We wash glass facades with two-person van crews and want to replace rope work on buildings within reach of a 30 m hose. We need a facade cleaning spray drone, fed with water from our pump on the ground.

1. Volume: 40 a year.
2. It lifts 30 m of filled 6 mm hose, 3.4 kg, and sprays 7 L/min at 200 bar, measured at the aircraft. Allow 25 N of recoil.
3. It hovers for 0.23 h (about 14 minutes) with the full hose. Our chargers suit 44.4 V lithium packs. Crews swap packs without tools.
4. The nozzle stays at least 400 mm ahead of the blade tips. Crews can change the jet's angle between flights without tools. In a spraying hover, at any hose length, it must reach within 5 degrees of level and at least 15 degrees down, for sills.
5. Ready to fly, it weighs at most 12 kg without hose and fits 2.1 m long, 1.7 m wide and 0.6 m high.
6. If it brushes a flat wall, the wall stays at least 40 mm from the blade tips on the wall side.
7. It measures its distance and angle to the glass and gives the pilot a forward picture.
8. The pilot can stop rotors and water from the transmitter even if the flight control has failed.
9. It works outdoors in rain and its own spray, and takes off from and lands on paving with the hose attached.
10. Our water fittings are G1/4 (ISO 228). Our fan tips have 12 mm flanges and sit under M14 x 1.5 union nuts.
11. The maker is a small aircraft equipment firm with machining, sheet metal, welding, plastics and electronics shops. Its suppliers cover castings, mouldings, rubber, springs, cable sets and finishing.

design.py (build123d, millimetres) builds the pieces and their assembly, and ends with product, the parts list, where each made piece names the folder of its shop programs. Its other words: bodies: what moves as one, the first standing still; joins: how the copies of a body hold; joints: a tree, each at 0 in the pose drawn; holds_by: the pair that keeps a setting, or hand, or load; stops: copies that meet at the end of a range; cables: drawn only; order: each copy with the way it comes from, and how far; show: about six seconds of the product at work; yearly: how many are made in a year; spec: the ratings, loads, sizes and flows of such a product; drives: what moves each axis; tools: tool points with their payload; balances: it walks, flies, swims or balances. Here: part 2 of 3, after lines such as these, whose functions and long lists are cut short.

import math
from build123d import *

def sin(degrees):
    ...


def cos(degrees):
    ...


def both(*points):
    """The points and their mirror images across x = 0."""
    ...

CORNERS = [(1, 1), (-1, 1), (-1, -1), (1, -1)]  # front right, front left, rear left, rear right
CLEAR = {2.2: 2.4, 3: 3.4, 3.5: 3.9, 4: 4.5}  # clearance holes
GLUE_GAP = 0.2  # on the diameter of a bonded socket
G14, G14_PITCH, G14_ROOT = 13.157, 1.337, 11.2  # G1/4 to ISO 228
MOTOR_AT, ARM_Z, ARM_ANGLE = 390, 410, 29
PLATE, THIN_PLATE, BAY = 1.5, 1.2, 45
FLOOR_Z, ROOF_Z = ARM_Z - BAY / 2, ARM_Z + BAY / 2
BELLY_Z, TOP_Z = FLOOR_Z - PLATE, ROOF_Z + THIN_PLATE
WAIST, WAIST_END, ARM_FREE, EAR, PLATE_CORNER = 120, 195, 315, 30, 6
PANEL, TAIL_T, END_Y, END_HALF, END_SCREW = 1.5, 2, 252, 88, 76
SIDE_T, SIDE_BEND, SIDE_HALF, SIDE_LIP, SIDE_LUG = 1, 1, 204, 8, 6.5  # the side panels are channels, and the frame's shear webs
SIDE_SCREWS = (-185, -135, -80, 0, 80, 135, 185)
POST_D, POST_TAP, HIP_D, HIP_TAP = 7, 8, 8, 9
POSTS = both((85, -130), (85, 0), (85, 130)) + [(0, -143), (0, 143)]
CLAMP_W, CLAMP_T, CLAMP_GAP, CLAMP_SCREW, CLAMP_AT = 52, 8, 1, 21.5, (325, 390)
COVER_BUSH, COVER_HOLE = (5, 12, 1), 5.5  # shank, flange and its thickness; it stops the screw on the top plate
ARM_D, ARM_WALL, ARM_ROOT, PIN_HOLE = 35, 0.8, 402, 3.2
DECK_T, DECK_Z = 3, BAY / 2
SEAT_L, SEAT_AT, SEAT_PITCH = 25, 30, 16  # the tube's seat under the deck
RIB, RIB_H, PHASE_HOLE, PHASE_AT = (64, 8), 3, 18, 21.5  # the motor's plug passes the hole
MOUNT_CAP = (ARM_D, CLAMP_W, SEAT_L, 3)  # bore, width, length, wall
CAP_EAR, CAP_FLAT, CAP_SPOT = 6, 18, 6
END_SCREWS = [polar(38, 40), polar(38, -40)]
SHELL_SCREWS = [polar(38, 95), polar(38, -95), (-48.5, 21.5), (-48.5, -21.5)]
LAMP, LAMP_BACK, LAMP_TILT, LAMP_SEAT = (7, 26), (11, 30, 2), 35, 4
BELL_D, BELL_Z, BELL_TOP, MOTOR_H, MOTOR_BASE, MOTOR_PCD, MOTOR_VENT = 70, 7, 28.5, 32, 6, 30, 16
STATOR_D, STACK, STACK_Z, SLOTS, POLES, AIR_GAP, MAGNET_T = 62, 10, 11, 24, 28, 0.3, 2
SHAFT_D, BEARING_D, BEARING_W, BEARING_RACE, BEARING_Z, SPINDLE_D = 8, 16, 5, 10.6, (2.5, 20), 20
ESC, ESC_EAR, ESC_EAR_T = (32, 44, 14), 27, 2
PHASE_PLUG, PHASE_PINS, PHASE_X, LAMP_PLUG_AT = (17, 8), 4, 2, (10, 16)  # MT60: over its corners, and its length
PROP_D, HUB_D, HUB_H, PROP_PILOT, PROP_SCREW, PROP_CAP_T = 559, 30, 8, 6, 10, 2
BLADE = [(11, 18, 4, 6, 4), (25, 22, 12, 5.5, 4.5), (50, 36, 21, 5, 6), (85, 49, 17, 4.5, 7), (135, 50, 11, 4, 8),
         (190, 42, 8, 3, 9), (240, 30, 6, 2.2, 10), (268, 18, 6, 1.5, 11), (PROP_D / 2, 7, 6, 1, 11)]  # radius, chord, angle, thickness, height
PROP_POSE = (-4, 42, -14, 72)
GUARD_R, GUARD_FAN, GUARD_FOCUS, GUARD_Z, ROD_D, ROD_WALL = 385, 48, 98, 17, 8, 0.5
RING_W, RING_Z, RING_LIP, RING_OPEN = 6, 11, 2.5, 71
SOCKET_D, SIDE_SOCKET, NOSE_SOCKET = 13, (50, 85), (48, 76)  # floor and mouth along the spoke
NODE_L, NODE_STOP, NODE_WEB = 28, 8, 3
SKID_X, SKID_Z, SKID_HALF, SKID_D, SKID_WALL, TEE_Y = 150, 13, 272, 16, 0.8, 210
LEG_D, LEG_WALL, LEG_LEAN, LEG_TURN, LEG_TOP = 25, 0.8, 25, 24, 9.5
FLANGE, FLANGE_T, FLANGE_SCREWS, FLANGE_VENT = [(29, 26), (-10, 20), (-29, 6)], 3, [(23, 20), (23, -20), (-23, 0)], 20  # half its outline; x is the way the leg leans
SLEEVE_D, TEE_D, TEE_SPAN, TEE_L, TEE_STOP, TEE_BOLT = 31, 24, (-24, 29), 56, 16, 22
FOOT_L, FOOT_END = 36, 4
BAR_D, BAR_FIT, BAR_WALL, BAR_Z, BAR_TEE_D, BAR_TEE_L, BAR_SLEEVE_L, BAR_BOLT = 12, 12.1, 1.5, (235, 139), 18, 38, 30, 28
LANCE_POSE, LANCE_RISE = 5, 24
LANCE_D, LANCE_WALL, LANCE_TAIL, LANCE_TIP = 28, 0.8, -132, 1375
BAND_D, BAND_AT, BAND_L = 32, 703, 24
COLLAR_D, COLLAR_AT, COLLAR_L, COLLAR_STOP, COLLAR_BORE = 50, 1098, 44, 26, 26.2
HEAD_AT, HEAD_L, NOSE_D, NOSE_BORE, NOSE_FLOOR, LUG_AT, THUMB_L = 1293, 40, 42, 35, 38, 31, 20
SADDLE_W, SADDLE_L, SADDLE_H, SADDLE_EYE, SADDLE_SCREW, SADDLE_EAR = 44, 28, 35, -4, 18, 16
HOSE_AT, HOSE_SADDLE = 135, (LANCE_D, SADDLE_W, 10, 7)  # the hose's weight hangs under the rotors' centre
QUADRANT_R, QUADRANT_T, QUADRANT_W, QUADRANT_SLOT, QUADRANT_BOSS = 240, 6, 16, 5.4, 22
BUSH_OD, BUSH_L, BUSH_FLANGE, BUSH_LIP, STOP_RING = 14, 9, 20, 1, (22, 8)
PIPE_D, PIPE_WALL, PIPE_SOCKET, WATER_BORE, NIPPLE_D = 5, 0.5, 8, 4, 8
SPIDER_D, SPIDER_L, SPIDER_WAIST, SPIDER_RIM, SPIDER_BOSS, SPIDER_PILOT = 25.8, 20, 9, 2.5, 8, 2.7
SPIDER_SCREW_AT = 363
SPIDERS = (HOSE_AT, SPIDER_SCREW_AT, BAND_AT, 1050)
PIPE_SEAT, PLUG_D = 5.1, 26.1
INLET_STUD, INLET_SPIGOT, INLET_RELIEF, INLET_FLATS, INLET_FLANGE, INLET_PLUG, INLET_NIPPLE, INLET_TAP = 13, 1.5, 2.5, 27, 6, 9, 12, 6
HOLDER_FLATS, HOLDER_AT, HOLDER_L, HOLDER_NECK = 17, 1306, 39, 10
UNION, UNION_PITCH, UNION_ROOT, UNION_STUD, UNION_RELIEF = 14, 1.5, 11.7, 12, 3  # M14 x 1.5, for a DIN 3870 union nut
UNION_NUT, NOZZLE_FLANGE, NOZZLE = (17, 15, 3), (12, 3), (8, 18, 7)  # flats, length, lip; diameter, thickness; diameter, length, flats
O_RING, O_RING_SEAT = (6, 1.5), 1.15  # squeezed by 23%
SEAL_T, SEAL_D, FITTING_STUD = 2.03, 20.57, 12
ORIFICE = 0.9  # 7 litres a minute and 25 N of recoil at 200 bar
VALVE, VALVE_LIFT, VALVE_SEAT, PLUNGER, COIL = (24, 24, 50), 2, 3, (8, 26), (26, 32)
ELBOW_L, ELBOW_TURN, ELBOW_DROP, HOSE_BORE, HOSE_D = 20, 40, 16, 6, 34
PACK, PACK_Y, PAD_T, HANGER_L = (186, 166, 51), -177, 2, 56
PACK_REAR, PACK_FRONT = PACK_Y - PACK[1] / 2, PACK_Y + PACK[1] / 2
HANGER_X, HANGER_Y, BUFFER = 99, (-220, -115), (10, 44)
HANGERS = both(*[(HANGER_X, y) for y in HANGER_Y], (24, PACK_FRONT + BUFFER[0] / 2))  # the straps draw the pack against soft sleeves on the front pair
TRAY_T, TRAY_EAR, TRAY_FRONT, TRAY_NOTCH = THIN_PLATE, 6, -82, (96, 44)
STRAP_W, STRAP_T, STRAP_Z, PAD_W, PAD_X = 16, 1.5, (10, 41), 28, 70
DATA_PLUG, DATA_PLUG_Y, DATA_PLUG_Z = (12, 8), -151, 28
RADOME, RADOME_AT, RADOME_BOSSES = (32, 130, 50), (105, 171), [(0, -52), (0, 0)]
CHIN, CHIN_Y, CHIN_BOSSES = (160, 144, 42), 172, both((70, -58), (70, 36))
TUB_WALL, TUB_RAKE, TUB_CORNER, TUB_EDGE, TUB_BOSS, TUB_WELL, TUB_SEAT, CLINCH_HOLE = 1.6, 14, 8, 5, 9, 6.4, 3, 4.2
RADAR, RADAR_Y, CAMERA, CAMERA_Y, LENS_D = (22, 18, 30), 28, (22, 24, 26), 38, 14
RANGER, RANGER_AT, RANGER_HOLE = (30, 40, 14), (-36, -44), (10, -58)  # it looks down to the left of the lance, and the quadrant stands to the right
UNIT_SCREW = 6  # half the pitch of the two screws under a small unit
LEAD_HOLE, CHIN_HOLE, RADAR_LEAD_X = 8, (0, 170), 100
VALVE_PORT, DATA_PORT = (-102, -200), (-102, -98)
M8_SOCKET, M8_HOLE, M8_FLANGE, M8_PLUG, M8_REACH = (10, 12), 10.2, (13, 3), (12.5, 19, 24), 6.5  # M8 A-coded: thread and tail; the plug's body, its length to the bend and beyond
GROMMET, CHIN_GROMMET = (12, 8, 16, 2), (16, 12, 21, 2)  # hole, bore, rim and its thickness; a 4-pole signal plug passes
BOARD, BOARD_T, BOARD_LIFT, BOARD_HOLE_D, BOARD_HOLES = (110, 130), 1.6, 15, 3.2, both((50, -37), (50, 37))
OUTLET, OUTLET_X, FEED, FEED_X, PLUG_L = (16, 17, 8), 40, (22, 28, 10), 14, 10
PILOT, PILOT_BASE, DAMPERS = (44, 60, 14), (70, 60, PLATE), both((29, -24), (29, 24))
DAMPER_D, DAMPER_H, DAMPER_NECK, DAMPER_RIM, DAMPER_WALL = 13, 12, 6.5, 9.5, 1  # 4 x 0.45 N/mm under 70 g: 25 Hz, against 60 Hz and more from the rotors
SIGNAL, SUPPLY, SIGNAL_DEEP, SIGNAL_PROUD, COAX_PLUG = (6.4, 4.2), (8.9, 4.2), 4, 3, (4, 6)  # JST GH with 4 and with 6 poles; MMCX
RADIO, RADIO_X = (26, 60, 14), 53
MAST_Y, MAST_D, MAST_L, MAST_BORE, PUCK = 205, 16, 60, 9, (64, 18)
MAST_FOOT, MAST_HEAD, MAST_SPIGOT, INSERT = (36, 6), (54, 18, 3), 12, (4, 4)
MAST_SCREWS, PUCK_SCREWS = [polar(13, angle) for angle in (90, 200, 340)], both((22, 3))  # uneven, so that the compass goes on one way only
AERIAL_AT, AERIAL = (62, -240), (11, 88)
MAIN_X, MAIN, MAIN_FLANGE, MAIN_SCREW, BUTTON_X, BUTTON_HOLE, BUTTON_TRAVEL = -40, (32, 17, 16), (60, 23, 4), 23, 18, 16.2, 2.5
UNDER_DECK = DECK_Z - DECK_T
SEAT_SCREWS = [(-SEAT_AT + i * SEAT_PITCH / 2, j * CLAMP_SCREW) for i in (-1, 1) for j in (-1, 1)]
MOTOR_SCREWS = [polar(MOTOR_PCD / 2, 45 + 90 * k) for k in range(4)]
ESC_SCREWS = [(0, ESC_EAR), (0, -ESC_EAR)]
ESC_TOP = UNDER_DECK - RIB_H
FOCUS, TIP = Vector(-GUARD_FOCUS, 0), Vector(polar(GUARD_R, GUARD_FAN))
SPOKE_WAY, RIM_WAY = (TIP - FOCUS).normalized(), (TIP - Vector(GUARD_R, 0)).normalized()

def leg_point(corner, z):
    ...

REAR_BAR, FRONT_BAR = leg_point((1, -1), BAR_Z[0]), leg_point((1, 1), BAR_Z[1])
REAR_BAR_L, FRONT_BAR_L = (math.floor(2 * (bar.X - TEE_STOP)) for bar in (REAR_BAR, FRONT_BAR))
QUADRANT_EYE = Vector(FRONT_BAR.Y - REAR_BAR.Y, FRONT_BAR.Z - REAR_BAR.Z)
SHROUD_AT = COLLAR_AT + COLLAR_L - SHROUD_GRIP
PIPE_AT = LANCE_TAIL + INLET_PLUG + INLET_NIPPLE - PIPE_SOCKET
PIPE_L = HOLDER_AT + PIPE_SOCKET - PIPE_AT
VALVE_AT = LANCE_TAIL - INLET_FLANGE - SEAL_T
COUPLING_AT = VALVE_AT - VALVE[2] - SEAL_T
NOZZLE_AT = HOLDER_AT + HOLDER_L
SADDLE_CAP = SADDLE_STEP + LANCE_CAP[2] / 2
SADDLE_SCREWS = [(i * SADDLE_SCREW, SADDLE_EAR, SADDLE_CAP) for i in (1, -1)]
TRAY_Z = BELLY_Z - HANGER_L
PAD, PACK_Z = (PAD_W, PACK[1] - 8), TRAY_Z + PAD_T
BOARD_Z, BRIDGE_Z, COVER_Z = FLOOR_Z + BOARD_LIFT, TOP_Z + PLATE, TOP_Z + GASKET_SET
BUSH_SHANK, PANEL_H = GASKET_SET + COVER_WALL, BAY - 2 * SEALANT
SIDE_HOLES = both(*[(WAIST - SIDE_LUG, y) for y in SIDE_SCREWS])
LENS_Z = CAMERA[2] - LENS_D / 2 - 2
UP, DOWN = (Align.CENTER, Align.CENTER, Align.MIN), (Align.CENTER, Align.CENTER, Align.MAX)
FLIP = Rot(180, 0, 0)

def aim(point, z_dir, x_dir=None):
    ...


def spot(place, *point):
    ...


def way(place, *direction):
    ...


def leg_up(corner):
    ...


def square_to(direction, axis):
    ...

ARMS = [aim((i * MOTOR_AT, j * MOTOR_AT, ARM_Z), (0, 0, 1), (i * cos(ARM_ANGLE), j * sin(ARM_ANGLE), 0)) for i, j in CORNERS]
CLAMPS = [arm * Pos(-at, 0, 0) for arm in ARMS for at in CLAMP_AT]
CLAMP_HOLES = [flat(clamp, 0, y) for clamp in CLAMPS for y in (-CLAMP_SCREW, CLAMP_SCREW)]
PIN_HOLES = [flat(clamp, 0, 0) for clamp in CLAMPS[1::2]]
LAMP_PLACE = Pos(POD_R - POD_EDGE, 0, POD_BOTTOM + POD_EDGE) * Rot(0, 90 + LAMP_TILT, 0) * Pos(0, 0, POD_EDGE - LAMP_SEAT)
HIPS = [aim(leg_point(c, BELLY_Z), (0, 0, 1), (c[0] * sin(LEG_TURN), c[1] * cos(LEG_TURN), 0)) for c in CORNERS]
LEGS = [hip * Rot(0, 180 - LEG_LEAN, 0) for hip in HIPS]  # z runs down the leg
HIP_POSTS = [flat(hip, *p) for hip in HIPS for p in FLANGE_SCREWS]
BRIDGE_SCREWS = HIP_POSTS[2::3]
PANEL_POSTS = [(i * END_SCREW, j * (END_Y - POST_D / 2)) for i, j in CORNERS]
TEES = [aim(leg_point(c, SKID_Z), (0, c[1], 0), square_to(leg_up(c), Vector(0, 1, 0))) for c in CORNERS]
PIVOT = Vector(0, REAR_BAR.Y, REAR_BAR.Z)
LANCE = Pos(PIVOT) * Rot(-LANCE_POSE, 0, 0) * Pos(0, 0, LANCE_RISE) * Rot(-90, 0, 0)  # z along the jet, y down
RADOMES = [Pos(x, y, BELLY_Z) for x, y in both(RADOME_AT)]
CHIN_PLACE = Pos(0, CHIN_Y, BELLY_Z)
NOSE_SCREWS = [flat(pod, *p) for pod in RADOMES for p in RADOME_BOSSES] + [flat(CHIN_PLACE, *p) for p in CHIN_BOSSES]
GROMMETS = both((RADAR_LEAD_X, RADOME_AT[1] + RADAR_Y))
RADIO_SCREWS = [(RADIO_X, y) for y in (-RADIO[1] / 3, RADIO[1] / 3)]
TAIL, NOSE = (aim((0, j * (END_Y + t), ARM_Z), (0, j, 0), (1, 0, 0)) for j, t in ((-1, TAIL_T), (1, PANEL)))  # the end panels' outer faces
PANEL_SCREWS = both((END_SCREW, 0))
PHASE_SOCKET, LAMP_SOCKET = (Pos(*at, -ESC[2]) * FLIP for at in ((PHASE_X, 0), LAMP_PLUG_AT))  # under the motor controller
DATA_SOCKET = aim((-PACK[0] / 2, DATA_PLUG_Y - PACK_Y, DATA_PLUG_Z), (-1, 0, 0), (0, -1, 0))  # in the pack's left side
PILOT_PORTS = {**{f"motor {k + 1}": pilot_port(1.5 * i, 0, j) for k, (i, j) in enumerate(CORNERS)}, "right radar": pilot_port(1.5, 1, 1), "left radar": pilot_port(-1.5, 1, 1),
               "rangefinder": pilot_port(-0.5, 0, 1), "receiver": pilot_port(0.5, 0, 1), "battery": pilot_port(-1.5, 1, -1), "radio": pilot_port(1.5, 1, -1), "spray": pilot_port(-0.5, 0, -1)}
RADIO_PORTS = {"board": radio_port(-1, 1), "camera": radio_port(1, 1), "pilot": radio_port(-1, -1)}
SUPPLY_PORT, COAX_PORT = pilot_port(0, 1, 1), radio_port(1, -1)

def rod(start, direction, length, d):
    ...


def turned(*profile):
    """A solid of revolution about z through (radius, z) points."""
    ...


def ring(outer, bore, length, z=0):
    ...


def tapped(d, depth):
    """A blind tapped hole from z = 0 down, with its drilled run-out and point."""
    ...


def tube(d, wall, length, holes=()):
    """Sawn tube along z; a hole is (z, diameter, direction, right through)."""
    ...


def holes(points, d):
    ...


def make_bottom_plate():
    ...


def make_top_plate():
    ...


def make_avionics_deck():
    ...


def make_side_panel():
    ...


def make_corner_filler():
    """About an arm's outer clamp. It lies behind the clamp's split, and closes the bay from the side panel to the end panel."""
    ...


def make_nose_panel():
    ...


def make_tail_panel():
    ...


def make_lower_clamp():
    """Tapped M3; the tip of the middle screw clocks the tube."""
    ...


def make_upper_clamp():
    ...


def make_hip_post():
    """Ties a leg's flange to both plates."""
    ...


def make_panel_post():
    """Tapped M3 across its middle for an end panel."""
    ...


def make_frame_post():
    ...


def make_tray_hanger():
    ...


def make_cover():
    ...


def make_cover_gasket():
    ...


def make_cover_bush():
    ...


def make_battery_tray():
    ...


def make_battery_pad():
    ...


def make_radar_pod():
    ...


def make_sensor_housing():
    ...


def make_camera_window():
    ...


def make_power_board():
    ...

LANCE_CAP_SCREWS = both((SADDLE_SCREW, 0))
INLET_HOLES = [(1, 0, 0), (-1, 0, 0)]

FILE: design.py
def make_lance_pipe():
    return tube(PIPE_D, PIPE_WALL, PIPE_L)


def make_pipe_bush():
    """Open at one side, so that it goes on after the pipe is welded and passivated."""
    r, w, b = SPIDER_D / 2, SPIDER_WAIST / 2, PIPE_D / 2 + GLUE_GAP
    end = [(b, 0), (r - 1, 0), (r, 1), (r, SPIDER_RIM), (w, SPIDER_RIM)]
    with BuildPart() as bush:
        add(turned(*end, *[(x, SPIDER_L - z) for x, z in end[::-1]]), rotation=(0, 0, -90))
        with BuildSketch(Plane.XY.offset(SPIDER_RIM)):  # a rib for the screw that locks it in the tube
            Circle(r)
            Circle(b, mode=Mode.SUBTRACT)
            Rectangle(r, SPIDER_BOSS, align=(Align.MIN, Align.CENTER), mode=Mode.INTERSECT)
        extrude(amount=SPIDER_L - 2 * SPIDER_RIM)
        add(rod((b + 1, 0, SPIDER_L / 2), (1, 0, 0), r, SPIDER_PILOT), mode=Mode.SUBTRACT)
        Box(2 * b, r, SPIDER_L, align=(Align.CENTER, Align.MAX, Align.MIN), mode=Mode.SUBTRACT)
    return bush.part


def pipe_socket():
    """From z = 0 down: the pipe's seat, and the water bore on from its floor."""
    r = PIPE_SEAT / 2
    return turned((0, 0), (r, 0), (r, -PIPE_SOCKET), (WATER_BORE / 2, -PIPE_SOCKET), (WATER_BORE / 2, -50), (0, -50))


def make_lance_inlet():
    """Hexagon bar, for the spanner; z = 0 at the tube's end. A G1/4 stud for the valve, with a spigot that centres the seal."""
    plug, root, face, top = PLUG_D / 2, G14_ROOT / 2, -INLET_FLANGE, INLET_PLUG + INLET_NIPPLE
    neck, r = face - INLET_SPIGOT, INLET_FLATS / 2
    with BuildPart() as inlet:
        add(turned((0, face - INLET_STUD), (root, face - INLET_STUD), (G14 / 2, face - INLET_STUD + 1), (G14 / 2, neck - INLET_RELIEF), (root, neck - INLET_RELIEF), (root, neck), (G14 / 2, neck), (G14 / 2, face),
                   (r - 0.5, face), (r + 2.5, face + 1.7), (r + 2.5, 0), (plug, 0), (plug, INLET_PLUG - 1), (plug - 1, INLET_PLUG), (NIPPLE_D / 2, INLET_PLUG), (NIPPLE_D / 2, top), (0, top)))
        add(hexagon(INLET_FLATS, -top, 2 * top), mode=Mode.INTERSECT)
        with Locations((0, 0, top)):
            add(pipe_socket(), mode=Mode.SUBTRACT)
        for side in INLET_HOLES:
            add(aim(Vector(side) * plug + Vector(0, 0, INLET_PLUG / 2), side) * tapped(3, INLET_TAP), mode=Mode.SUBTRACT)
    return inlet.part


def make_nozzle_holder():
    """Hexagon bar, with a stud for the union nut and the O-ring's seat in its face. The nozzle is turned level before the nut is tightened."""
    r, root, shoulder = HOLDER_FLATS / 2, UNION_ROOT / 2, HOLDER_L - UNION_STUD
    with BuildPart() as holder:
        add(hexagon(HOLDER_FLATS, 0, HOLDER_L))
        add(turned((0, 0), (NIPPLE_D / 2, 0), (NIPPLE_D / 2, HOLDER_NECK), (r - 0.5, HOLDER_NECK), (r + 2, HOLDER_NECK + 2.5), (r + 2, shoulder), (root, shoulder), (root, shoulder + UNION_RELIEF),
                   (UNION / 2, shoulder + UNION_RELIEF), (UNION / 2, HOLDER_L + root - UNION / 2), (root, HOLDER_L), (0, HOLDER_L)), mode=Mode.INTERSECT)
        add(FLIP * pipe_socket(), mode=Mode.SUBTRACT)
        with Locations((0, 0, HOLDER_L)):
            Hole(O_RING[0] / 2 + O_RING[1], O_RING_SEAT)
    return holder.part


# ---------------------------------------------------------------- bought: motor, controller, propeller, lamp
def make_motor_base():
    low, high = BEARING_Z
    with BuildPart() as base:
        Cylinder(STATOR_D / 2, MOTOR_BASE, align=UP)
        Cylinder(SPINDLE_D / 2, high + BEARING_W, align=UP)
        with PolarLocations(PHASE_AT, 4):
            Hole(MOTOR_VENT / 2)
        with Locations(*MOTOR_SCREWS):
            Hole(2)
        Hole(BEARING_D / 2 - 1)
        for z, depth in ((0, low + BEARING_W), (high, BEARING_W)):
            add(rod((0, 0, z), (0, 0, 1), depth, BEARING_D), mode=Mode.SUBTRACT)
    return base.part


def make_motor_stator():
    with BuildPart() as stator:
        with BuildSketch(Plane.XY.offset(STACK_Z)):
            Circle(STATOR_D / 2)
            Circle(SPINDLE_D / 2, mode=Mode.SUBTRACT)
            with PolarLocations(0, SLOTS, 180 / SLOTS):
                Polygon((19, -1.1), (29.5, -2.5), (29.5, -0.7), (32, -0.7), (32, 0.7), (29.5, 0.7), (29.5, 2.5), (19, 1.1), align=None, mode=Mode.SUBTRACT)
        extrude(amount=STACK)
    return stator.part


def make_motor_windings():
    with BuildPart() as coils:
        with BuildSketch(Plane.XY.offset(STACK_Z - 3)):
            with PolarLocations(0, SLOTS):
                Polygon((19.3, -2.3), (29, -3.5), (29, 3.5), (19.3, 2.3), align=None)
        extrude(amount=STACK + 6)
        with BuildSketch(Plane.XY.offset(STACK_Z - 0.1)):
            with PolarLocations(24, SLOTS):
                Rectangle(12, 3, mode=Mode.ADD)
        extrude(amount=STACK + 0.2, mode=Mode.SUBTRACT)
        add(ring(44, 36, 2, STACK_Z - 3))  # the phases' links
    return coils.part


def make_motor_magnets():
    inner = STATOR_D + 2 * AIR_GAP
    with BuildPart() as magnets:
        add(ring(inner + 2 * MAGNET_T, inner, STACK + 1, STACK_Z - 0.5))
        with Locations((0, 0, STACK_Z + STACK / 2)), PolarLocations(inner / 2, POLES):
            Box(2 * MAGNET_T - 0.8, 1.2, 2 * STACK, mode=Mode.SUBTRACT)
    return magnets.part


def make_motor_bell():
    r, inner, under = BELL_D / 2, STATOR_D / 2 + AIR_GAP + MAGNET_T, BEARING_Z[1] + BEARING_W
    with BuildPart() as bell:
        add(turned((SHAFT_D / 2, under), (BEARING_RACE / 2, under), (BEARING_RACE / 2, under + 1), (inner, under + 1), (inner, BELL_Z), (r, BELL_Z), (r, BELL_TOP - 2), (r - 2, BELL_TOP),
                   (HUB_D / 2 + 2, BELL_TOP), (HUB_D / 2, MOTOR_H), (SHAFT_D / 2, MOTOR_H)))
        with PolarLocations(25, 8):
            Hole(6.5)
        with Locations(*both((PROP_SCREW, 0))):
            Hole(1.5)
    return bell.part


def make_motor_shaft():
    r, z = SHAFT_D / 2, BEARING_Z[0]
    return turned((0, 0.8), (r, 0.8), (r, z - 0.7), (3, z - 0.7), (3, z), (r, z), (r, MOTOR_H), (PROP_PILOT / 2 - 0.02, MOTOR_H), (PROP_PILOT / 2 - 0.02, MOTOR_H + 4.5), (2.5, MOTOR_H + 5), (0, MOTOR_H + 5))


def make_motor_clip():
    with BuildPart() as clip:
        add(ring(12, 6, 0.7, BEARING_Z[0] - 0.7))
        with Locations((6, 0, BEARING_Z[0])):
            Box(12, 5.2, 2, mode=Mode.SUBTRACT)
    return clip.part


def make_bearing_outer():
    return ring(BEARING_D, BEARING_RACE + 0.2, BEARING_W)


def make_bearing_inner():
    return ring(BEARING_RACE, SHAFT_D, BEARING_W)


def phase_outline(inset=0):
    with BuildSketch() as outline:
        RegularPolygon(PHASE_PLUG[0] - PHASE_PINS - 2 * inset, 3)
        fillet(outline.vertices(), PHASE_PLUG[0] / 2 - PHASE_PINS - inset)
    return outline.sketch


def make_phase_plug():
    with BuildPart() as piece:
        extrude(phase_outline(), PHASE_PLUG[1])
        extrude(phase_outline(0.97), -6)
    return piece.part


def make_controller():
    with BuildPart() as esc:
        with BuildSketch():
            RectangleRounded(*ESC[:2], 4)
        extrude(amount=-ESC[2])
        with BuildSketch():
            SlotCenterToCenter(2 * ESC_EAR, 8, rotation=90)
            add(holes(ESC_SCREWS, CLEAR[3]), mode=Mode.SUBTRACT)
        extrude(amount=-ESC_EAR_T)
        extrude(PHASE_SOCKET * phase_outline(1), -6, mode=Mode.SUBTRACT)
        extrude(LAMP_SOCKET * signal_nose(SIGNAL), -SIGNAL_DEEP, mode=Mode.SUBTRACT)
    return esc.part


def aerofoil(radius, chord, angle, thick, height):
    """A blade's section; its leading edge looks to +y and up."""
    stations = ((1, 0.08), (0.75, 0.55), (0.5, 0.88), (0.25, 1), (0.07, 0.66))
    upper, lower = ([(chord * (0.4 - s), 0.14 * chord * s * (1 - s) * (radius > HUB_D) + side * t * thick / 2) for s, t in stations] for side in (1, -1))
    place = Plane.YZ.offset(radius).location * Pos(0, height) * Rot(0, 0, angle)
    points = [spot(place, *p, 0) for p in upper + [(chord * 0.4, 0)] + lower[::-1]]
    return Wire([Edge.make_spline(points), Edge.make_line(points[-1], points[0])])


def make_propeller_ccw():
    blade = Solid.make_loft([aerofoil(*row) for row in BLADE])
    with BuildPart() as propeller:
        Cylinder(HUB_D / 2, HUB_H, align=UP, rotation=(0, 0, 90))
        with PolarLocations(0, 2):
            add(blade)
        Hole(PROP_PILOT / 2)
        with Locations(*both((PROP_SCREW, 0))):
            Hole(1.6)
    return propeller.part


def make_propeller_cw():
    with BuildPart() as propeller:
        add(mirror(make_propeller_ccw(), Plane.XZ, mode=Mode.PRIVATE))
    return propeller.part


def make_lamp():
    with BuildPart() as lamp:
        Box(*LAMP, LAMP_SEAT + 0.5, align=UP)
        fillet(lamp.edges().group_by(Axis.Z)[-1], 2)
        Box(*LAMP_BACK, align=DOWN)
    return lamp.part


# ---------------------------------------------------------------- bought: water fittings
def hexagon(flats, z, height):
    with BuildPart() as piece:
        with BuildSketch(Plane.XY.offset(z)):
            RegularPolygon(flats / 2, 6, major_radius=False)
        extrude(amount=height)
    return piece.part


def make_valve_body():
    """z = 0 at the outlet; the plunger lifts toward -x."""
    mid, seat = -VALVE[2] / 2, -VALVE_SEAT
    with BuildPart() as body:
        Box(*VALVE, align=DOWN)
        chamfer(body.edges().filter_by(Axis.Z), 2)
        add(rod((0, 0, mid), (-1, 0, 0), VALVE[0] / 2 + COIL[1] + 4, 11))
        for start, direction, length, d in (((0, 0, 0), (0, 0, -1), 12, G14), ((0, 0, -VALVE[2]), (0, 0, 1), 12, G14),
                                            ((-4, 0, -VALVE[2]), (0, 0, 1), -mid - 5, 4), ((seat, 0, mid), (-1, 0, 0), 6, 14),
                                            ((seat, 0, mid), (-1, 0, 0), VALVE_LIFT + PLUNGER[1], PLUNGER[0] + 0.1), ((seat, 0, mid), (1, 0, 0), 7, 3), ((3, 0, 0), (0, 0, -1), 2 - mid, 4)):
            add(rod(start, direction, length, d), mode=Mode.SUBTRACT)
    return body.part


def make_valve_plunger():
    with BuildPart() as plunger:
        Cylinder(PLUNGER[0] / 2, PLUNGER[1], align=UP)
    return plunger.part


def make_valve_coil():
    with BuildPart() as coil:
        add(ring(COIL[0], 11, COIL[1]))
        fillet(coil.edges().filter_by(GeomType.CIRCLE).sort_by(SortBy.RADIUS)[-2:], 2)
    return coil.part


ELBOW_WAY = Vector(sin(ELBOW_TURN), cos(ELBOW_TURN), 0)


def make_coupling():
    """z = 0 at its sealing face; the stud points to +z."""
    knee = Vector(0, 0, -ELBOW_L)
    with BuildPart() as coupling:
        Cylinder(G14 / 2, FITTING_STUD, align=UP)
        add(hexagon(22, -6, 6))
        Cylinder(8, ELBOW_L + 9, align=DOWN)
        add(rod(knee, ELBOW_WAY, ELBOW_DROP, 14))
        add(rod(knee - Vector(0, 0, 3), (0, 0, 1), 2 * ELBOW_L, HOSE_BORE + 1), mode=Mode.SUBTRACT)
        add(rod(knee, ELBOW_WAY, ELBOW_DROP, HOSE_BORE), mode=Mode.SUBTRACT)
    return coupling.part


def make_nozzle():
    """z = 0 at its sealing face."""
    (rim, lip), (d, length, flats) = NOZZLE_FLANGE, NOZZLE
    with BuildPart() as nozzle:
        add(turned((WATER_BORE / 2, 0), (rim / 2, 0), (rim / 2, lip), (d / 2, lip), (d / 2, length - 1), (d / 2 - 1, length), (ORIFICE / 2, length), (ORIFICE / 2, length - 4), (WATER_BORE / 2, length - 6)))
        with Locations((0, flats, length), (0, -flats, length)):
            Box(d, flats, length / 2, align=DOWN, mode=Mode.SUBTRACT)  # the flats lie along the fan
        with BuildSketch(Plane.YZ):
            Polygon((0, length - 3), (1.2, length + 1), (-1.2, length + 1), align=None)  # spreads the jet to a level fan
        extrude(amount=d, both=True, mode=Mode.SUBTRACT)
    return nozzle.part


def make_nozzle_nut():
    """z = 0 under its lip."""
    flats, length, lip = UNION_NUT
    with BuildPart() as piece:
        add(hexagon(flats, lip - length, length - 2))
        add(rod((0, 0, lip - 2), (0, 0, 1), 2, flats - 1))
        Cylinder(UNION / 2, length, align=DOWN, mode=Mode.SUBTRACT)
        Hole(NOZZLE[0] / 2 + 0.1)
    return piece.part


def make_o_ring():
    with BuildPart() as piece:
        Torus(sum(O_RING) / 2, O_RING[1] / 2)
    return piece.part


def make_seal_ring():
    return ring(SEAL_D, 16.2, SEAL_T)


def make_seal_lip():
    return turned((6.87, 0.6), (7.2, -0.3), (7.5, -0.3), (8.09, 0), (8.09, SEAL_T), (7.5, SEAL_T + 0.3), (7.2, SEAL_T + 0.3), (6.87, SEAL_T - 0.6))


def make_hose_eye():
    with BuildPart() as eye:
        Cylinder(2, 6, align=DOWN)
        Cylinder(5, 3, align=UP)
        with Locations((0, 0, 11)):
            Torus(7.5, 2, rotation=(90, 0, 0))
    return eye.part


# ---------------------------------------------------------------- bought: supply and avionics
def unit(size, screws=(), corner=2):
    """A cased unit that stands on z = 0, with M3 holes 5 deep in its underside."""
    with BuildPart() as case:
        with BuildSketch():
            RectangleRounded(*size[:2], corner)
        extrude(amount=size[2])
        chamfer(case.edges().group_by(Axis.Z)[-1], corner / 2)
        for x, y in screws:
            add(rod((x, y, 0), (0, 0, 1), 5, 3), mode=Mode.SUBTRACT)
    return case.part


UNIT_SCREWS = both((UNIT_SCREW, 0))
RADIO_HOLES = [(0, y) for _, y in RADIO_SCREWS]


def make_battery():
    with BuildPart() as pack:
        Box(*PACK, align=UP)
        fillet(pack.edges(), 4)
        extrude(DATA_SOCKET * plug_nose(DATA_PLUG), -6, mode=Mode.SUBTRACT)
    return pack.part


def make_strap():
    """Sewn round one rear hanger, it goes behind the pack, round the other and back onto itself."""
    def bight(grow):
        half = [(PACK[0] / 2 + grow, PACK_REAR - grow), (HANGER_X + POST_D / 2 + grow, HANGER_Y[0])]
        with BuildSketch() as outline:
            Polygon(*half, *[(-x, y) for x, y in half[::-1]], align=None)
            fillet(outline.vertices().group_by(Axis.Y)[0], 4 + grow)
        return outline.sketch

    with BuildPart() as strap:
        with BuildSketch():
            add(bight(STRAP_T))
            add(bight(0), mode=Mode.SUBTRACT)
            add(holes(HANGERS[:2], POST_D + 2 * STRAP_T))
            add(holes(HANGERS[:2], POST_D), mode=Mode.SUBTRACT)
        extrude(amount=STRAP_W / 2, both=True)
    return strap.part


def make_radar():
    return unit(RADAR, UNIT_SCREWS)


def make_camera():
    with BuildPart() as camera:
        add(unit(CAMERA, UNIT_SCREWS))
        add(rod((0, 0, LENS_Z), (0, 1, 0), CAMERA[1] / 2 + 8, LENS_D))
    return camera.part


def make_rangefinder():
    with BuildPart() as ranger:
        add(unit(RANGER, UNIT_SCREWS))
        with Locations((0, 9, RANGER[2]), (0, -9, RANGER[2])):
            Hole(6, 1.5)
    return ranger.part


def signal_nose(size, tight=0):
    with BuildSketch() as nose:
        Rectangle(size[0] + tight, size[1] + tight)
        chamfer(nose.vertices().group_by(Axis.Y)[0], 0.8)  # keyed
    return nose.sketch


def signal_plug(size):
    with BuildPart() as piece:
        extrude(signal_nose(size, 0.06), -SIGNAL_DEEP)
        Box(*size, SIGNAL_PROUD, align=UP)
        with Locations((0, size[1] / 2)):
            Box(3, 1.6, SIGNAL_PROUD, align=UP)  # the latch
    return piece.part


def make_coax_plug():
    r = COAX_PLUG[0] / 2
    return turned((0, -SIGNAL_DEEP), (r / 2 + 0.005, -SIGNAL_DEEP), (r / 2 + 0.005, 0), (r, 0), (r, COAX_PLUG[1]), (0, COAX_PLUG[1]))


def make_radio():
    with BuildPart() as radio:
        add(unit(RADIO, RADIO_HOLES))
        for port in RADIO_PORTS.values():
            extrude(port * signal_nose(SIGNAL), -SIGNAL_DEEP, mode=Mode.SUBTRACT)
        with Locations(COAX_PORT):
            Hole(COAX_PLUG[0] / 4, SIGNAL_DEEP)
    return radio.part


def make_flight_controller():
    with BuildPart() as pilot:
        with BuildSketch():
            RectangleRounded(*PILOT_BASE[:2], 5)
            add(holes(DAMPERS, DAMPER_NECK), mode=Mode.SUBTRACT)
        extrude(amount=PILOT_BASE[2])
        with Locations((0, 0, PILOT_BASE[2])):
            add(unit(PILOT, corner=4))
        for port, size in [(port, SIGNAL) for port in PILOT_PORTS.values()] + [(SUPPLY_PORT, SUPPLY)]:
            extrude(port * signal_nose(size), -SIGNAL_DEEP, mode=Mode.SUBTRACT)
    return pilot.part


def make_damper():
    """A hollow ball with a barbed neck at each end."""
    neck, rim = DAMPER_NECK / 2, DAMPER_RIM / 2
    end = turned((0, -PLATE - 2), (neck, -PLATE - 2), (rim, -PLATE - 0.5), (rim, -PLATE), (neck, -PLATE), (neck, 0), (rim, 0), (rim, 2), (0, 2))
    with BuildPart() as damper:
        with Locations((0, 0, DAMPER_H / 2)):
            Sphere(DAMPER_D / 2)
        with Locations(Pos(), Pos(0, 0, DAMPER_H) * FLIP):
            add(end)
        with Locations((0, 0, DAMPER_H / 2)):
            Sphere(DAMPER_D / 2 - DAMPER_WALL, mode=Mode.SUBTRACT)
        Hole(neck - DAMPER_WALL)
    return damper.part


def make_receiver():
    with BuildPart() as puck:
        Cylinder(PUCK[0] / 2, PUCK[1], align=UP)
        fillet(puck.edges().group_by(Axis.Z)[-1], 9)
        Hole(MAST_SPIGOT / 2 + 0.2, PLATE + 0.5)
        with Locations(*PUCK_SCREWS):
            Hole(3 / 2, 6)
    return puck.part


def make_aerial():
    with BuildPart() as aerial:
        add(turned((0, -8), (3, -8), (3, 0), (AERIAL[0] / 2, 0), (AERIAL[0] / 2, 20), (AERIAL[0] / 2 - 1, 24), (AERIAL[0] / 2 - 1, AERIAL[1]), (0, AERIAL[1])))
        fillet(aerial.edges().group_by(Axis.Z)[-1], 3)
    return aerial.part


def socket_shell(size):
    """A keyed two-pole socket; its mouth is at z = 0 and looks to +z."""
    with BuildPart() as socket:
        Box(*size, align=DOWN)
        extrude(plug_nose(size), -6, mode=Mode.SUBTRACT)
    return socket.part


def plug_nose(size, tight=0):
    with BuildSketch() as nose:
        Rectangle(size[0] - 2 + tight, size[1] - 2 + tight)
        chamfer(nose.vertices().group_by(Axis.X)[-1], 1.5)  # keyed
    return nose.sketch


def plug(size, length):
    with BuildPart() as piece:
        Box(*size[:2], length, align=UP)
        chamfer(piece.edges().group_by(Axis.Z)[-1], 1)
        extrude(plug_nose(size, 0.06), -6)
    return piece.part


OUTLET_SHELL, FEED_SHELL = (OUTLET[0], OUTLET[2], OUTLET[1]), (FEED[0], FEED[2], FEED[1])


def make_main_socket():
    with BuildPart() as socket:
        add(socket_shell((*MAIN[:2], MAIN[2] + MAIN_FLANGE[2])))
        with BuildSketch():
            RectangleRounded(*MAIN_FLANGE[:2], 5)
            Rectangle(*MAIN[:2], mode=Mode.SUBTRACT)
            add(holes(both((MAIN_SCREW, 0)), 3), mode=Mode.SUBTRACT)
        extrude(amount=-MAIN_FLANGE[2])
    return socket.part


def make_panel_socket():
    """z = 0 at the flange's seat; the plug comes from +z."""
    (d, tail), (rim, face) = M8_SOCKET, M8_FLANGE
    return turned((0, -tail), (d / 2, -tail), (d / 2, 0), (rim / 2, 0), (rim / 2, face), (4, face), (4, face - M8_REACH - 0.5), (0, face - M8_REACH - 0.5))


def cable_plug(angle):
    """z = 0 at the socket's face; an angled one turns toward +x."""
    d, bend, arm = M8_PLUG
    knee = Vector(0, 0, bend - M8_REACH)
    with BuildPart() as piece:
        add(turned((0, -M8_REACH), (3.6, -M8_REACH), (4, 0.4 - M8_REACH), (4, 0), (5, 0), (5, 4.5), (d / 2, 4.5), (d / 2, knee.Z + d / 2), (0, knee.Z + d / 2)))
        add(rod(knee, (sin(angle), 0, cos(angle)), arm, d - 2))
    return piece.part


def make_button_body():
    with BuildPart() as body:
        add(turned((0, -26), (7, -26), (7, -15), (8, -15), (8, 0), (9, 0), (9, 1.2), (8.2, 2), (6.1, 2), (6.1, -3.1), (0, -3.1)))
        with Locations((0, 0, -26)), GridLocations(4, 0, 3, 1):
            Box(0.5, 2.8, 7, align=DOWN)
    return body.part


def make_button():
    return turned((0, -0.5), (6, -0.5), (6, 2), (5.7, 2.3), (0, 2.3))


def grommet(hole, bore, rim, lip):
    """The plate's upper face is z = 0."""
    with BuildPart() as piece:
        with Locations((0, 0, lip / 2), (0, 0, -PLATE - lip / 2)):
            Cylinder(rim / 2, lip)
        fillet(piece.edges(), 0.4 * lip)
        Cylinder(hole / 2, PLATE, align=DOWN)
        Hole(bore / 2)
        fillet(piece.edges().filter_by(GeomType.CIRCLE).filter_by(lambda edge: abs(edge.radius - bore / 2) < 0.01), 0.2 * lip)
    return piece.part


# ---------------------------------------------------------------- bought: hardware
def screw(d, length, head, height, crown, key):
    """crown: the head's diameter at its top; key: its socket across flats."""
    with BuildPart() as piece:
        shoulder = height * (0.9 if crown > 0.8 * head else 0.3)
        add(turned((0, -length), (0.38 * d, -length), (d / 2, 0.12 * d - length), (d / 2, 0), (head / 2, 0), (head / 2, shoulder), (crown / 2, height), (0, height)))
        add(hexagon(key, 0.45 * height, height), mode=Mode.SUBTRACT)
    return piece.part


def cap_screw(d, length):
    return screw(d, length, *{3: (5.5, 3, 5, 2.5), 4: (7, 4, 6.3, 3)}[d])


def button_screw(d, length):
    return screw(d, length, *{3: (5.7, 1.65, 3, 2), 4: (7.6, 2.2, 4, 2.5)}[d])


def tapping_screw(d, length):
    head, height = {2.2: (4.2, 1.8), 3.5: (6.6, 2.9)}[d]
    with BuildPart() as piece:
        add(turned((0, -length), (0.1 * d, -length), (d / 2, 0.8 * d - length), (d / 2, 0), (head / 2, 0), (head / 2, 0.58 * height), (head / 3, height), (0, height)))
        with Locations((0, 0, height)), PolarLocations(0, 2, 0, 180):
            Box(d, d / 4, height, mode=Mode.SUBTRACT)
    return piece.part


def make_set_screw():
    with BuildPart() as piece:
        add(turned((0, -5), (1.15, -5), (1.5, -4.65), (1.5, 0), (0, 0)))
        add(hexagon(1.5, -1.6, 2), mode=Mode.SUBTRACT)
    return piece.part


def nut(d, flats, height, collar=0):
    with BuildPart() as piece:
        add(hexagon(flats, 0, height))
        Cylinder(0.47 * flats, height + collar, align=UP)
        Hole(d / 2)
    return piece.part


def make_clinch_nut():
    return turned((1.5, -0.9), (CLINCH_HOLE / 2, -0.9), (CLINCH_HOLE / 2, 0), (3.15, 0), (3.15, 1.5), (1.5, 1.5))


def make_star_knob():
    with BuildPart() as knob:
        with BuildSketch(Plane.XY.offset(8)) as star:
            Circle(12.5)
            with PolarLocations(14, 7):
                Circle(3.75, mode=Mode.SUBTRACT)
            fillet(star.vertices(), 1.5)
        extrude(amount=8)
        Cylinder(6, 8, align=UP)
        Cylinder(2.5, 16, align=DOWN)
    return knob.part


def make_thumb_screw():
    with BuildPart() as piece:
        add(turned((0, -THUMB_L), (1.6, -THUMB_L), (2, 0.4 - THUMB_L), (2, 0), (4, 0), (4, 6), (8, 6), (8, 9.5), (0, 9.5)))
        with PolarLocations(8.2, 24):
            Hole(0.6)
    return piece.part

def make_pivot_bush():
    b, r, end = BAR_D / 2 + 0.03, BUSH_OD / 2, BUSH_LIP - BUSH_L
    return turned((b, end), (r - 0.45, end), (r, end + 0.8), (r, 0), (BUSH_FLANGE / 2, 0), (BUSH_FLANGE / 2, BUSH_LIP), (b, BUSH_LIP))


def make_skid_cap():
    with BuildPart() as cap:
        Cylinder(SKID_Z, FOOT_L, align=DOWN)
        fillet(cap.edges().group_by(Axis.Z)[-1], 6)
        chamfer(cap.edges().group_by(Axis.Z)[0], 2)
        add(rod((0, 0, -FOOT_END), (0, 0, -1), FOOT_L, 0.97 * SKID_D), mode=Mode.SUBTRACT)
    return cap.part


# ---------------------------------------------------------------- where every copy stands
def each(frames, *places):
    return [frame * place for frame in frames for place in places]


def over(points, z):
    return [Pos(x, y, z) for x, y in points]


def under(points, z):
    return [Pos(x, y, z) * FLIP for x, y in points]


def station(*stations):
    return [LANCE * Pos(0, 0, z) for z in stations]


def on_bar(bar, x, side=1):
    return aim((x, bar.Y, bar.Z), (side, 0, 0), (0, 0, -1))


FRONT, REAR = ARMS[:2], ARMS[2:]
ARM_ROOTS = each(ARMS, aim((-ARM_ROOT, 0, 0), (1, 0, 0), (0, 0, -1)))
MOTORS = each(ARMS, Pos(0, 0, DECK_Z))
ROTORS = [Pos(motor.position) * Rot(0, 0, angle) for motor, angle in zip(MOTORS, PROP_POSE)]
PROPS = each(ROTORS, Pos(0, 0, MOTOR_H))
GUARDS = each(FRONT, Pos(0, 0, GUARD_Z))
WINGS = each(GUARDS, Pos(), FLIP)
BACK_DOWN, BACK_UP = aim((0, 0, 0), (1, 0, 0), (0, -1, 0)), aim((0, 0, 0), (1, 0, 0), (0, 1, 0))
LIP_Z = DECK_Z + RING_LIP
SIDE_OF = [aim((i * SADDLE_W / 2, LANCE_RISE, 0), (i, 0, 0)) for i in (1, -1)]
RINGS = [on_bar(REAR_BAR, i * (SADDLE_W / 2 + BUSH_LIP + 0.1), i) for i in (1, -1)]
QUADRANT = aim((SADDLE_W / 2, PIVOT.Y, PIVOT.Z), (1, 0, 0), (0, 1, 0))
KNOB = station(QUADRANT_R)[0] * SIDE_OF[0] * Pos(0, 0, QUADRANT_T)
SADDLES, HOSE_PLACE = station(-SADDLE_EYE, QUADRANT_R - SADDLE_EYE), station(HOSE_AT)[0]
HOSE_EYE = HOSE_PLACE * aim((0, LANCE_D / 2 + HOSE_SADDLE[3], 0), (0, 1, 0), (0, 0, 1))
BAR_TEES = [aim(leg_point(c, BAR_Z[c[1] > 0]), leg_up(c), square_to((-c[0], 0, 0), leg_up(c))) for c in CORNERS]
BAR_PINS = [(tee.position - Vector(i * BAR_BOLT, 0, 0), way(tee, 0, -i * j, 0)) for tee, (i, j) in zip(BAR_TEES, CORNERS)]
SEALS = station(VALVE_AT, COUPLING_AT)
PLUNGER_AXIS = LANCE * aim((0, 0, VALVE_AT - VALVE[2] / 2), (-1, 0, 0), (0, 1, 0))
TAIL_HOLES = [LANCE * aim(Vector(side) * LANCE_D / 2 + Vector(0, 0, LANCE_TAIL + INLET_PLUG / 2), side, (0, 0, 1)) for side in INLET_HOLES]
LUG = LANCE * aim((0, 0, HEAD_AT + LUG_AT), (-1, 0, 0))
RADARS = each(RADOMES, Pos(0, RADAR_Y, TUB_WALL - RADOME[2]))
CAMERA_PLACE = CHIN_PLACE * Pos(0, CAMERA_Y, TUB_WALL - CHIN[2])
LENS_DROP = CHIN[2] - TUB_WALL - LENS_Z
WINDOW = CHIN_PLACE * aim((0, CHIN[1] / 2 - TUB_RAKE * LENS_DROP / CHIN[2], -LENS_DROP), (0, CHIN[2], -TUB_RAKE))
RANGER_PLACE = CHIN_PLACE * Pos(*RANGER_AT, -CHIN[2]) * FLIP
OUTLETS = [aim((i * OUTLET_X, j * BOARD[1] / 2, BOARD_Z + BOARD_T + OUTLET[2] / 2), (0, j, 0), (1, 0, 0)) for i, j in CORNERS]
FEEDS = [aim((i * FEED_X, -BOARD[1] / 2, BOARD_Z + BOARD_T + FEED[2] / 2), (0, -1, 0), (1, 0, 0)) for i in (-1, 1)]
MAIN_PLACE, BUTTON_PLACE = TAIL * Pos(MAIN_X, 0, MAIN_FLANGE[2]), TAIL * Pos(BUTTON_X, 0, 0)
PILOT_PLACE, RADIO_PLACE, PACK_PLACE, MAST = Pos(0, 0, BRIDGE_Z + DAMPER_H), Pos(RADIO_X, 0, BRIDGE_Z), Pos(0, PACK_Y, PACK_Z), Pos(0, MAST_Y, TOP_Z)
CONTROLLERS = each(ARMS, Pos(0, 0, ESC_TOP))
VALVE_SOCKET, DATA_BULKHEAD = (aim((*at, BELLY_Z), (0, 0, -1), (-1, 0, 0)) for at in (VALVE_PORT, DATA_PORT))

AT = {
    "Bottom plate": [Pos(0, 0, BELLY_Z)],
    "Top plate": [Pos(0, 0, ROOF_Z)],
    "Side panel": [aim((i * WAIST, 0, ARM_Z), (-i, 0, 0), (0, 1, 0)) for i in (1, -1)],
    "Side nut": [aim((i * (WAIST - SIDE_LUG), y, ARM_Z + k * (BAY / 2 - SIDE_T)), (0, 0, -k)) for i in (1, -1) for k in (1, -1) for y in SIDE_SCREWS],
    "Side screw": under(SIDE_HOLES, BELLY_Z) + over(SIDE_HOLES, TOP_Z),
    "Corner filler": [clamp * (FLIP if k % 2 else Pos()) for k, clamp in enumerate(CLAMPS[::2])],
    "Nose panel": [NOSE * Pos(0, 0, -PANEL)],
    "Tail panel": [TAIL * Pos(0, 0, -TAIL_T)],
    "Panel post": over(PANEL_POSTS, FLOOR_Z),
    "Panel screw": each([NOSE, TAIL], *over(PANEL_SCREWS, 0)),
    "Hip post": over(HIP_POSTS, FLOOR_Z),
    "Top screw": over([p for p in HIP_POSTS if p not in BRIDGE_SCREWS] + PANEL_POSTS, TOP_Z),
    "Avionics deck": [Pos(0, 0, TOP_Z)],
    "Deck screw": over(BRIDGE_SCREWS, BRIDGE_Z),
    "Lower clamp": each(CLAMPS, BACK_DOWN),
    "Upper clamp": each(CLAMPS, BACK_UP),
    "Frame screw": under(CLAMP_HOLES, BELLY_Z),
    "Clocking screw": under(PIN_HOLES, BELLY_Z),
    "Clamp screw": over(CLAMP_HOLES, TOP_Z),
    "Frame post": over(POSTS, FLOOR_Z),
    "Post screw": under(POSTS + PANEL_POSTS, BELLY_Z),
    "Cover gasket": [Pos(0, 0, TOP_Z)],
    "Cover": [Pos(0, 0, COVER_Z)],
    "Cover bush": over(POSTS, TOP_Z),
    "Cover screw": over(POSTS, TOP_Z + BUSH_SHANK + COVER_BUSH[2]),
    "Tray hanger": over(HANGERS, TRAY_Z),
    "Hanger screw": over(HANGERS, FLOOR_Z),
    "Battery buffer": over(HANGERS[4:], TRAY_Z + (HANGER_L - BUFFER[1]) / 2),
    "Battery tray": [Pos(0, 0, TRAY_Z - TRAY_T)],
    "Tray screw": under(HANGERS, TRAY_Z - TRAY_T),
    "Battery pad": over(both((PAD_X, PACK_Y)), TRAY_Z),
    "Battery": [PACK_PLACE],
    "Battery data plug": [PACK_PLACE * DATA_SOCKET],
    "Battery strap": [Pos(0, 0, PACK_Z + z) for z in STRAP_Z],
    "Radar pod": RADOMES,
    "Radar": RADARS,
    "Sensor housing": [CHIN_PLACE],
    "Camera": [CAMERA_PLACE],
    "Camera window": [WINDOW],
    "Rangefinder": [RANGER_PLACE],
    "Sensor screw": each(RADARS + [CAMERA_PLACE, RANGER_PLACE], *under(UNIT_SCREWS, -TUB_WALL)),
    "Clinch nut": over(NOSE_SCREWS, FLOOR_Z),
    "Nose screw": under(NOSE_SCREWS, BELLY_Z - TUB_SEAT),
    "Grommet": over(GROMMETS, FLOOR_Z),
    "Panel socket": [VALVE_SOCKET, DATA_BULKHEAD],
    "Panel socket nut": over([VALVE_PORT, DATA_PORT], FLOOR_Z),
    "Valve plug": [VALVE_SOCKET * Pos(0, 0, M8_FLANGE[1])],
    "Data plug": [DATA_BULKHEAD * Pos(0, 0, M8_FLANGE[1])],
    "Large grommet": over([CHIN_HOLE], FLOOR_Z),
    "Board standoff": over(BOARD_HOLES, FLOOR_Z),
    "Standoff screw": under(BOARD_HOLES, BELLY_Z),
    "Power board": [Pos(0, 0, BOARD_Z)],
    "Board screw": over(BOARD_HOLES, BOARD_Z + BOARD_T),
    "Outlet socket": OUTLETS,
    "Outlet plug": OUTLETS,
    "Feed socket": FEEDS,
    "Feed plug": FEEDS,
    "Main socket": [MAIN_PLACE],
    "Main socket screw": each([MAIN_PLACE], *under(both((MAIN_SCREW, 0)), -MAIN_FLANGE[2] - TAIL_T)),
    "Battery plug": [MAIN_PLACE],
    "Stop button body": [BUTTON_PLACE],
    "Stop button": [BUTTON_PLACE],
    "Stop button nut": [BUTTON_PLACE * Pos(0, 0, -TAIL_T) * FLIP],
    "Damper": over(DAMPERS, BRIDGE_Z),
    "Flight controller": [PILOT_PLACE],
    "Radio": [RADIO_PLACE],
    "Radio screw": under(RADIO_SCREWS, TOP_Z),
    "Signal plug": each([PILOT_PLACE], *PILOT_PORTS.values()) + each([RADIO_PLACE], *RADIO_PORTS.values()),
    "Supply plug": [PILOT_PLACE * SUPPLY_PORT],
    "Aerial plug": [RADIO_PLACE * COAX_PORT],
    "Aerial": over([AERIAL_AT], TOP_Z),
    "Aerial nut": under([AERIAL_AT], ROOF_Z),
    "Mast": [MAST],
    "Mast insert": each([MAST], *under(MAST_SCREWS, 0)),
    "Mast screw": each([MAST], *under(MAST_SCREWS, -THIN_PLATE)),
    "Satellite receiver": [MAST * Pos(0, 0, MAST_L)],
    "Receiver screw": each([MAST], *under(PUCK_SCREWS, MAST_L - MAST_HEAD[2])),
    "Arm tube": ARM_ROOTS,
    "Arm bung": each(ARMS, Pos(-ARM_ROOT, 0, 0) * BACK_UP),
    "Motor mount": ARMS,
    "Mount cap": each(ARMS, Pos(-SEAT_AT, 0, 0) * BACK_DOWN),
    "Mount screw": each(ARMS, *under(SEAT_SCREWS, -CAP_EAR - CLAMP_GAP / 2)),
    "Mount clocking screw": each(ARMS, *under([(-SEAT_AT, 0)], -ARM_D / 2 - MOUNT_CAP[3])),
    "Motor base": MOTORS,
    "Motor stator": MOTORS,
    "Motor windings": MOTORS,
    "Motor bearing outer ring": each(MOTORS, *[Pos(0, 0, z) for z in BEARING_Z]),
    "Motor bearing inner ring": each(ROTORS, *[Pos(0, 0, z) for z in BEARING_Z]),
    "Motor bell": ROTORS,
    "Motor magnets": ROTORS,
    "Motor shaft": ROTORS,
    "Motor clip": ROTORS,
    "Motor screw": each(ARMS, *under(MOTOR_SCREWS, UNDER_DECK)),
    "Motor controller": CONTROLLERS,
    "Motor plug": each(CONTROLLERS, PHASE_SOCKET),
    "Lamp plug": each(CONTROLLERS, LAMP_SOCKET),
    "Controller screw": each(ARMS, *under(ESC_SCREWS, ESC_TOP - ESC_EAR_T)),
    "Pod shell": ARMS,
    "Front pod end": FRONT,
    "Rear pod end": REAR,
    "Front lamp": each(FRONT, LAMP_PLACE),
    "Rear lamp": each(REAR, LAMP_PLACE),
    "Front pod screw": each(FRONT, *over(END_SCREWS + SHELL_SCREWS, LIP_Z)),
    "Rear pod screw": each(REAR, *over(END_SCREWS + SHELL_SCREWS, DECK_Z)),
    "Propeller CCW": PROPS[0::2],
    "Propeller CW": PROPS[1::2],
    "Propeller cap": each(PROPS, Pos(0, 0, HUB_H)),
    "Propeller screw": each(PROPS, *over(both((PROP_SCREW, 0)), HUB_H + PROP_CAP_T)),
    "Guard hub": FRONT,
    "Guard screw": each(FRONT, *over(SEAT_SCREWS[:2], LIP_Z)),
    "Side spoke": each(WINGS, aim(FOCUS + SPOKE_WAY * SIDE_SOCKET[0], SPOKE_WAY)),
    "Nose spoke": each(GUARDS, aim((NOSE_SOCKET[0], 0, 0), (1, 0, 0))),
    "Guard corner": each(WINGS, Pos(TIP)),
    "Guard nose": each(GUARDS, Pos(GUARD_R, 0, 0)),
    "Guard rim": each(WINGS, aim(Vector(GUARD_R, 0) + RIM_WAY * NODE_STOP, RIM_WAY)),
    "Leg flange": each(HIPS, Pos(0, 0, -FLANGE_T)),
    "Leg socket": LEGS,
    "Flange screw": under(HIP_POSTS, BELLY_Z - FLANGE_T),
    "Leg": each(LEGS, Pos(0, 0, LEG_TOP)),
    "Bar tee": BAR_TEES,
    "Bar bolt": [aim(at + side * (BAR_TEE_D + 1) / 2, side) for at, side in BAR_PINS],
    "Bar nut": [aim(at - side * (BAR_TEE_D + 1) / 2, -side) for at, side in BAR_PINS],
    "Rear bar": [aim((-REAR_BAR_L / 2, REAR_BAR.Y, REAR_BAR.Z), (1, 0, 0), BAR_PINS[3][1])],
    "Front bar": [aim((-FRONT_BAR_L / 2, FRONT_BAR.Y, FRONT_BAR.Z), (1, 0, 0), BAR_PINS[0][1])],
    "Skid tee": TEES,
    "Skid": [tee * Pos(0, 0, -TEE_Y - SKID_HALF) for tee in TEES[:2]],
    "Skid bolt": [tee * aim((0, i * j * (TEE_D + 1) / 2, TEE_BOLT), (0, i * j, 0)) for tee, (i, j) in zip(TEES, CORNERS)],
    "Skid nut": [tee * aim((0, -i * j * (TEE_D + 1) / 2, TEE_BOLT), (0, -i * j, 0)) for tee, (i, j) in zip(TEES, CORNERS)],
    "Skid cap": each(TEES, Pos(0, 0, SKID_HALF + FOOT_END - TEE_Y)),
    "Stop ring": RINGS,
    "Quadrant": [QUADRANT],
    "Set screw": each(RINGS, aim((BAR_D / 2 + 5, 0, STOP_RING[1] / 2), (1, 0, 0))) + [QUADRANT * aim(QUADRANT_EYE + Vector(0, -BAR_D / 2 - 5, QUADRANT_T / 2), (0, -1, 0))],
    "Pivot saddle": SADDLES[:1],
    "Pivot bush": each([LANCE], *SIDE_OF),
    "Clamp saddle": SADDLES[1:],
    "Knob washer": [KNOB],
    "Wave washer": [KNOB * Pos(0, 0, 1)],
    "Star knob": [KNOB * Pos(0, 0, 1.5)],
    "Lance cap": each(each(SADDLES, Pos(0, 0, SADDLE_CAP)) + [HOSE_PLACE], Rot(0, 0, 180)),
    "Lance cap screw": each(SADDLES, *[aim(at, (0, 1, 0)) for at in SADDLE_SCREWS]),
    "Hose saddle": [HOSE_PLACE],
    "Hose saddle screw": each([HOSE_PLACE], *[aim((x, CAP_EAR + CLAMP_GAP / 2, z), (0, 1, 0)) for x, z in LANCE_CAP_SCREWS]),
    "Lance tube": station(LANCE_TAIL),
    "Lance band": station(BAND_AT),
    "Lance collar": station(COLLAR_AT),
    "Lance sleeve": station(SHROUD_AT),
    "Nozzle head": station(HEAD_AT),
    "Insert": [LUG * Pos(0, 0, COLLAR_D / 2 + 1)],
    "Thumb screw": [LUG * Pos(0, 0, HOLDER_FLATS / 2 + THUMB_L)],
    "Lance inlet": station(LANCE_TAIL),
    "Inlet screw": TAIL_HOLES,
    "Hose eye": [HOSE_EYE],
    "Lance pipe": station(PIPE_AT),
    "Pipe bush": station(*[z - SPIDER_L / 2 for z in SPIDERS]),
    "Pipe bush screw": [LANCE * aim((LANCE_D / 2, 0, SPIDER_SCREW_AT), (1, 0, 0))],
    "Nozzle holder": each(station(HOLDER_AT), Rot(0, 0, 30)),
    "Nozzle": station(NOZZLE_AT),
    "Nozzle seal": station(NOZZLE_AT - O_RING_SEAT / 2),
    "Nozzle nut": station(NOZZLE_AT + NOZZLE_FLANGE[1]),
    "Bonded seal ring": SEALS,
    "Bonded seal lip": SEALS,
    "Valve body": station(VALVE_AT),
    "Valve plunger": [PLUNGER_AXIS * Pos(0, 0, VALVE_SEAT + VALVE_LIFT)],
    "Valve coil": [PLUNGER_AXIS * Pos(0, 0, VALVE[0] / 2)],
    "Hose coupling": station(COUPLING_AT),
}


def placed(name, piece):
    return [place * piece for place in AT[name]]


if __name__ == "__main__":
    assembly = Compound(children=[
        *placed("Bottom plate", make_bottom_plate()),  # Bottom plate
        *placed("Top plate", make_top_plate()),  # Top plate
        *placed("Side panel", make_side_panel()),  # Side panel
        *placed("Side nut", make_clinch_nut()),  # Side nut
        *placed("Side screw", button_screw(3, 6)),  # Side screw
        *placed("Corner filler", make_corner_filler()),  # Corner filler
        *placed("Nose panel", make_nose_panel()),  # Nose panel
        *placed("Tail panel", make_tail_panel()),  # Tail panel
        *placed("Panel post", make_panel_post()),  # Panel post
        *placed("Panel screw", button_screw(3, 8)),  # Panel screw
        *placed("Hip post", make_hip_post()),  # Hip post
        *placed("Top screw", button_screw(3, 8)),  # Top screw
        *placed("Avionics deck", make_avionics_deck()),  # Avionics deck
        *placed("Deck screw", button_screw(3, 8)),  # Deck screw
        *placed("Lower clamp", make_lower_clamp()),  # Lower clamp
        *placed("Upper clamp", make_upper_clamp()),  # Upper clamp
        *placed("Frame screw", button_screw(3, 10)),  # Frame screw
        *placed("Clocking screw", button_screw(3, 8)),  # Clocking screw
        *placed("Clamp screw", cap_screw(3, 30)),  # Clamp screw
        *placed("Frame post", make_frame_post()),  # Frame post
        *placed("Post screw", button_screw(3, 8)),  # Post screw
        *placed("Cover gasket", make_cover_gasket()),  # Cover gasket
        *placed("Cover", make_cover()),  # Cover
        *placed("Cover bush", make_cover_bush()),  # Cover bush
        *placed("Cover screw", button_screw(3, 12)),  # Cover screw
        *placed("Tray hanger", make_tray_hanger()),  # Tray hanger
        *placed("Hanger screw", button_screw(3, 8)),  # Hanger screw
        *placed("Battery buffer", ring(BUFFER[0], 0.96 * POST_D, BUFFER[1])),  # Battery buffer
        *placed("Battery tray", make_battery_tray()),  # Battery tray
        *placed("Tray screw", button_screw(3, 8)),  # Tray screw
        *placed("Battery pad", make_battery_pad()),  # Battery pad
        *placed("Battery", make_battery()),  # Battery
        *placed("Battery data plug", plug(DATA_PLUG, PLUG_L)),  # Battery data plug
        *placed("Battery strap", make_strap()),  # Battery strap
        *placed("Radar pod", make_radar_pod()),  # Radar pod
        *placed("Radar", make_radar()),  # Radar
        *placed("Sensor housing", make_sensor_housing()),  # Sensor housing
        *placed("Camera", make_camera()),  # Camera
        *placed("Camera window", make_camera_window()),  # Camera window
        *placed("Rangefinder", make_rangefinder()),  # Rangefinder
        *placed("Sensor screw", button_screw(3, 6)),  # Sensor screw
        *placed("Clinch nut", make_clinch_nut()),  # Clinch nut
        *placed("Nose screw", button_screw(3, 8)),  # Nose screw
        *placed("Grommet", grommet(*GROMMET)),  # Grommet
        *placed("Panel socket", make_panel_socket()),  # Panel socket
        *placed("Panel socket nut", nut(M8_SOCKET[0], 12, 2.5)),  # Panel socket nut
        *placed("Valve plug", cable_plug(0)),  # Valve plug
        *placed("Data plug", cable_plug(90)),  # Data plug
        *placed("Large grommet", grommet(*CHIN_GROMMET)),  # Large grommet
        *placed("Board standoff", nut(3, 5.5, BOARD_LIFT)),  # Board standoff
        *placed("Standoff screw", button_screw(3, 8)),  # Standoff screw
        *placed("Power board", make_power_board()),  # Power board
        *placed("Board screw", button_screw(3, 8)),  # Board screw
        *placed("Outlet socket", socket_shell(OUTLET_SHELL)),  # Outlet socket
        *placed("Outlet plug", plug(OUTLET_SHELL, PLUG_L)),  # Outlet plug
        *placed("Feed socket", socket_shell(FEED_SHELL)),  # Feed socket
        *placed("Feed plug", plug(FEED_SHELL, PLUG_L)),  # Feed plug
        *placed("Main socket", make_main_socket()),  # Main socket
        *placed("Main socket screw", button_screw(3, 6)),  # Main socket screw
        *placed("Battery plug", plug(MAIN, MAIN[2])),  # Battery plug
        *placed("Stop button body", make_button_body()),  # Stop button body
        *placed("Stop button", make_button()),  # Stop button
        *placed("Stop button nut", nut(16, 18, 3)),  # Stop button nut
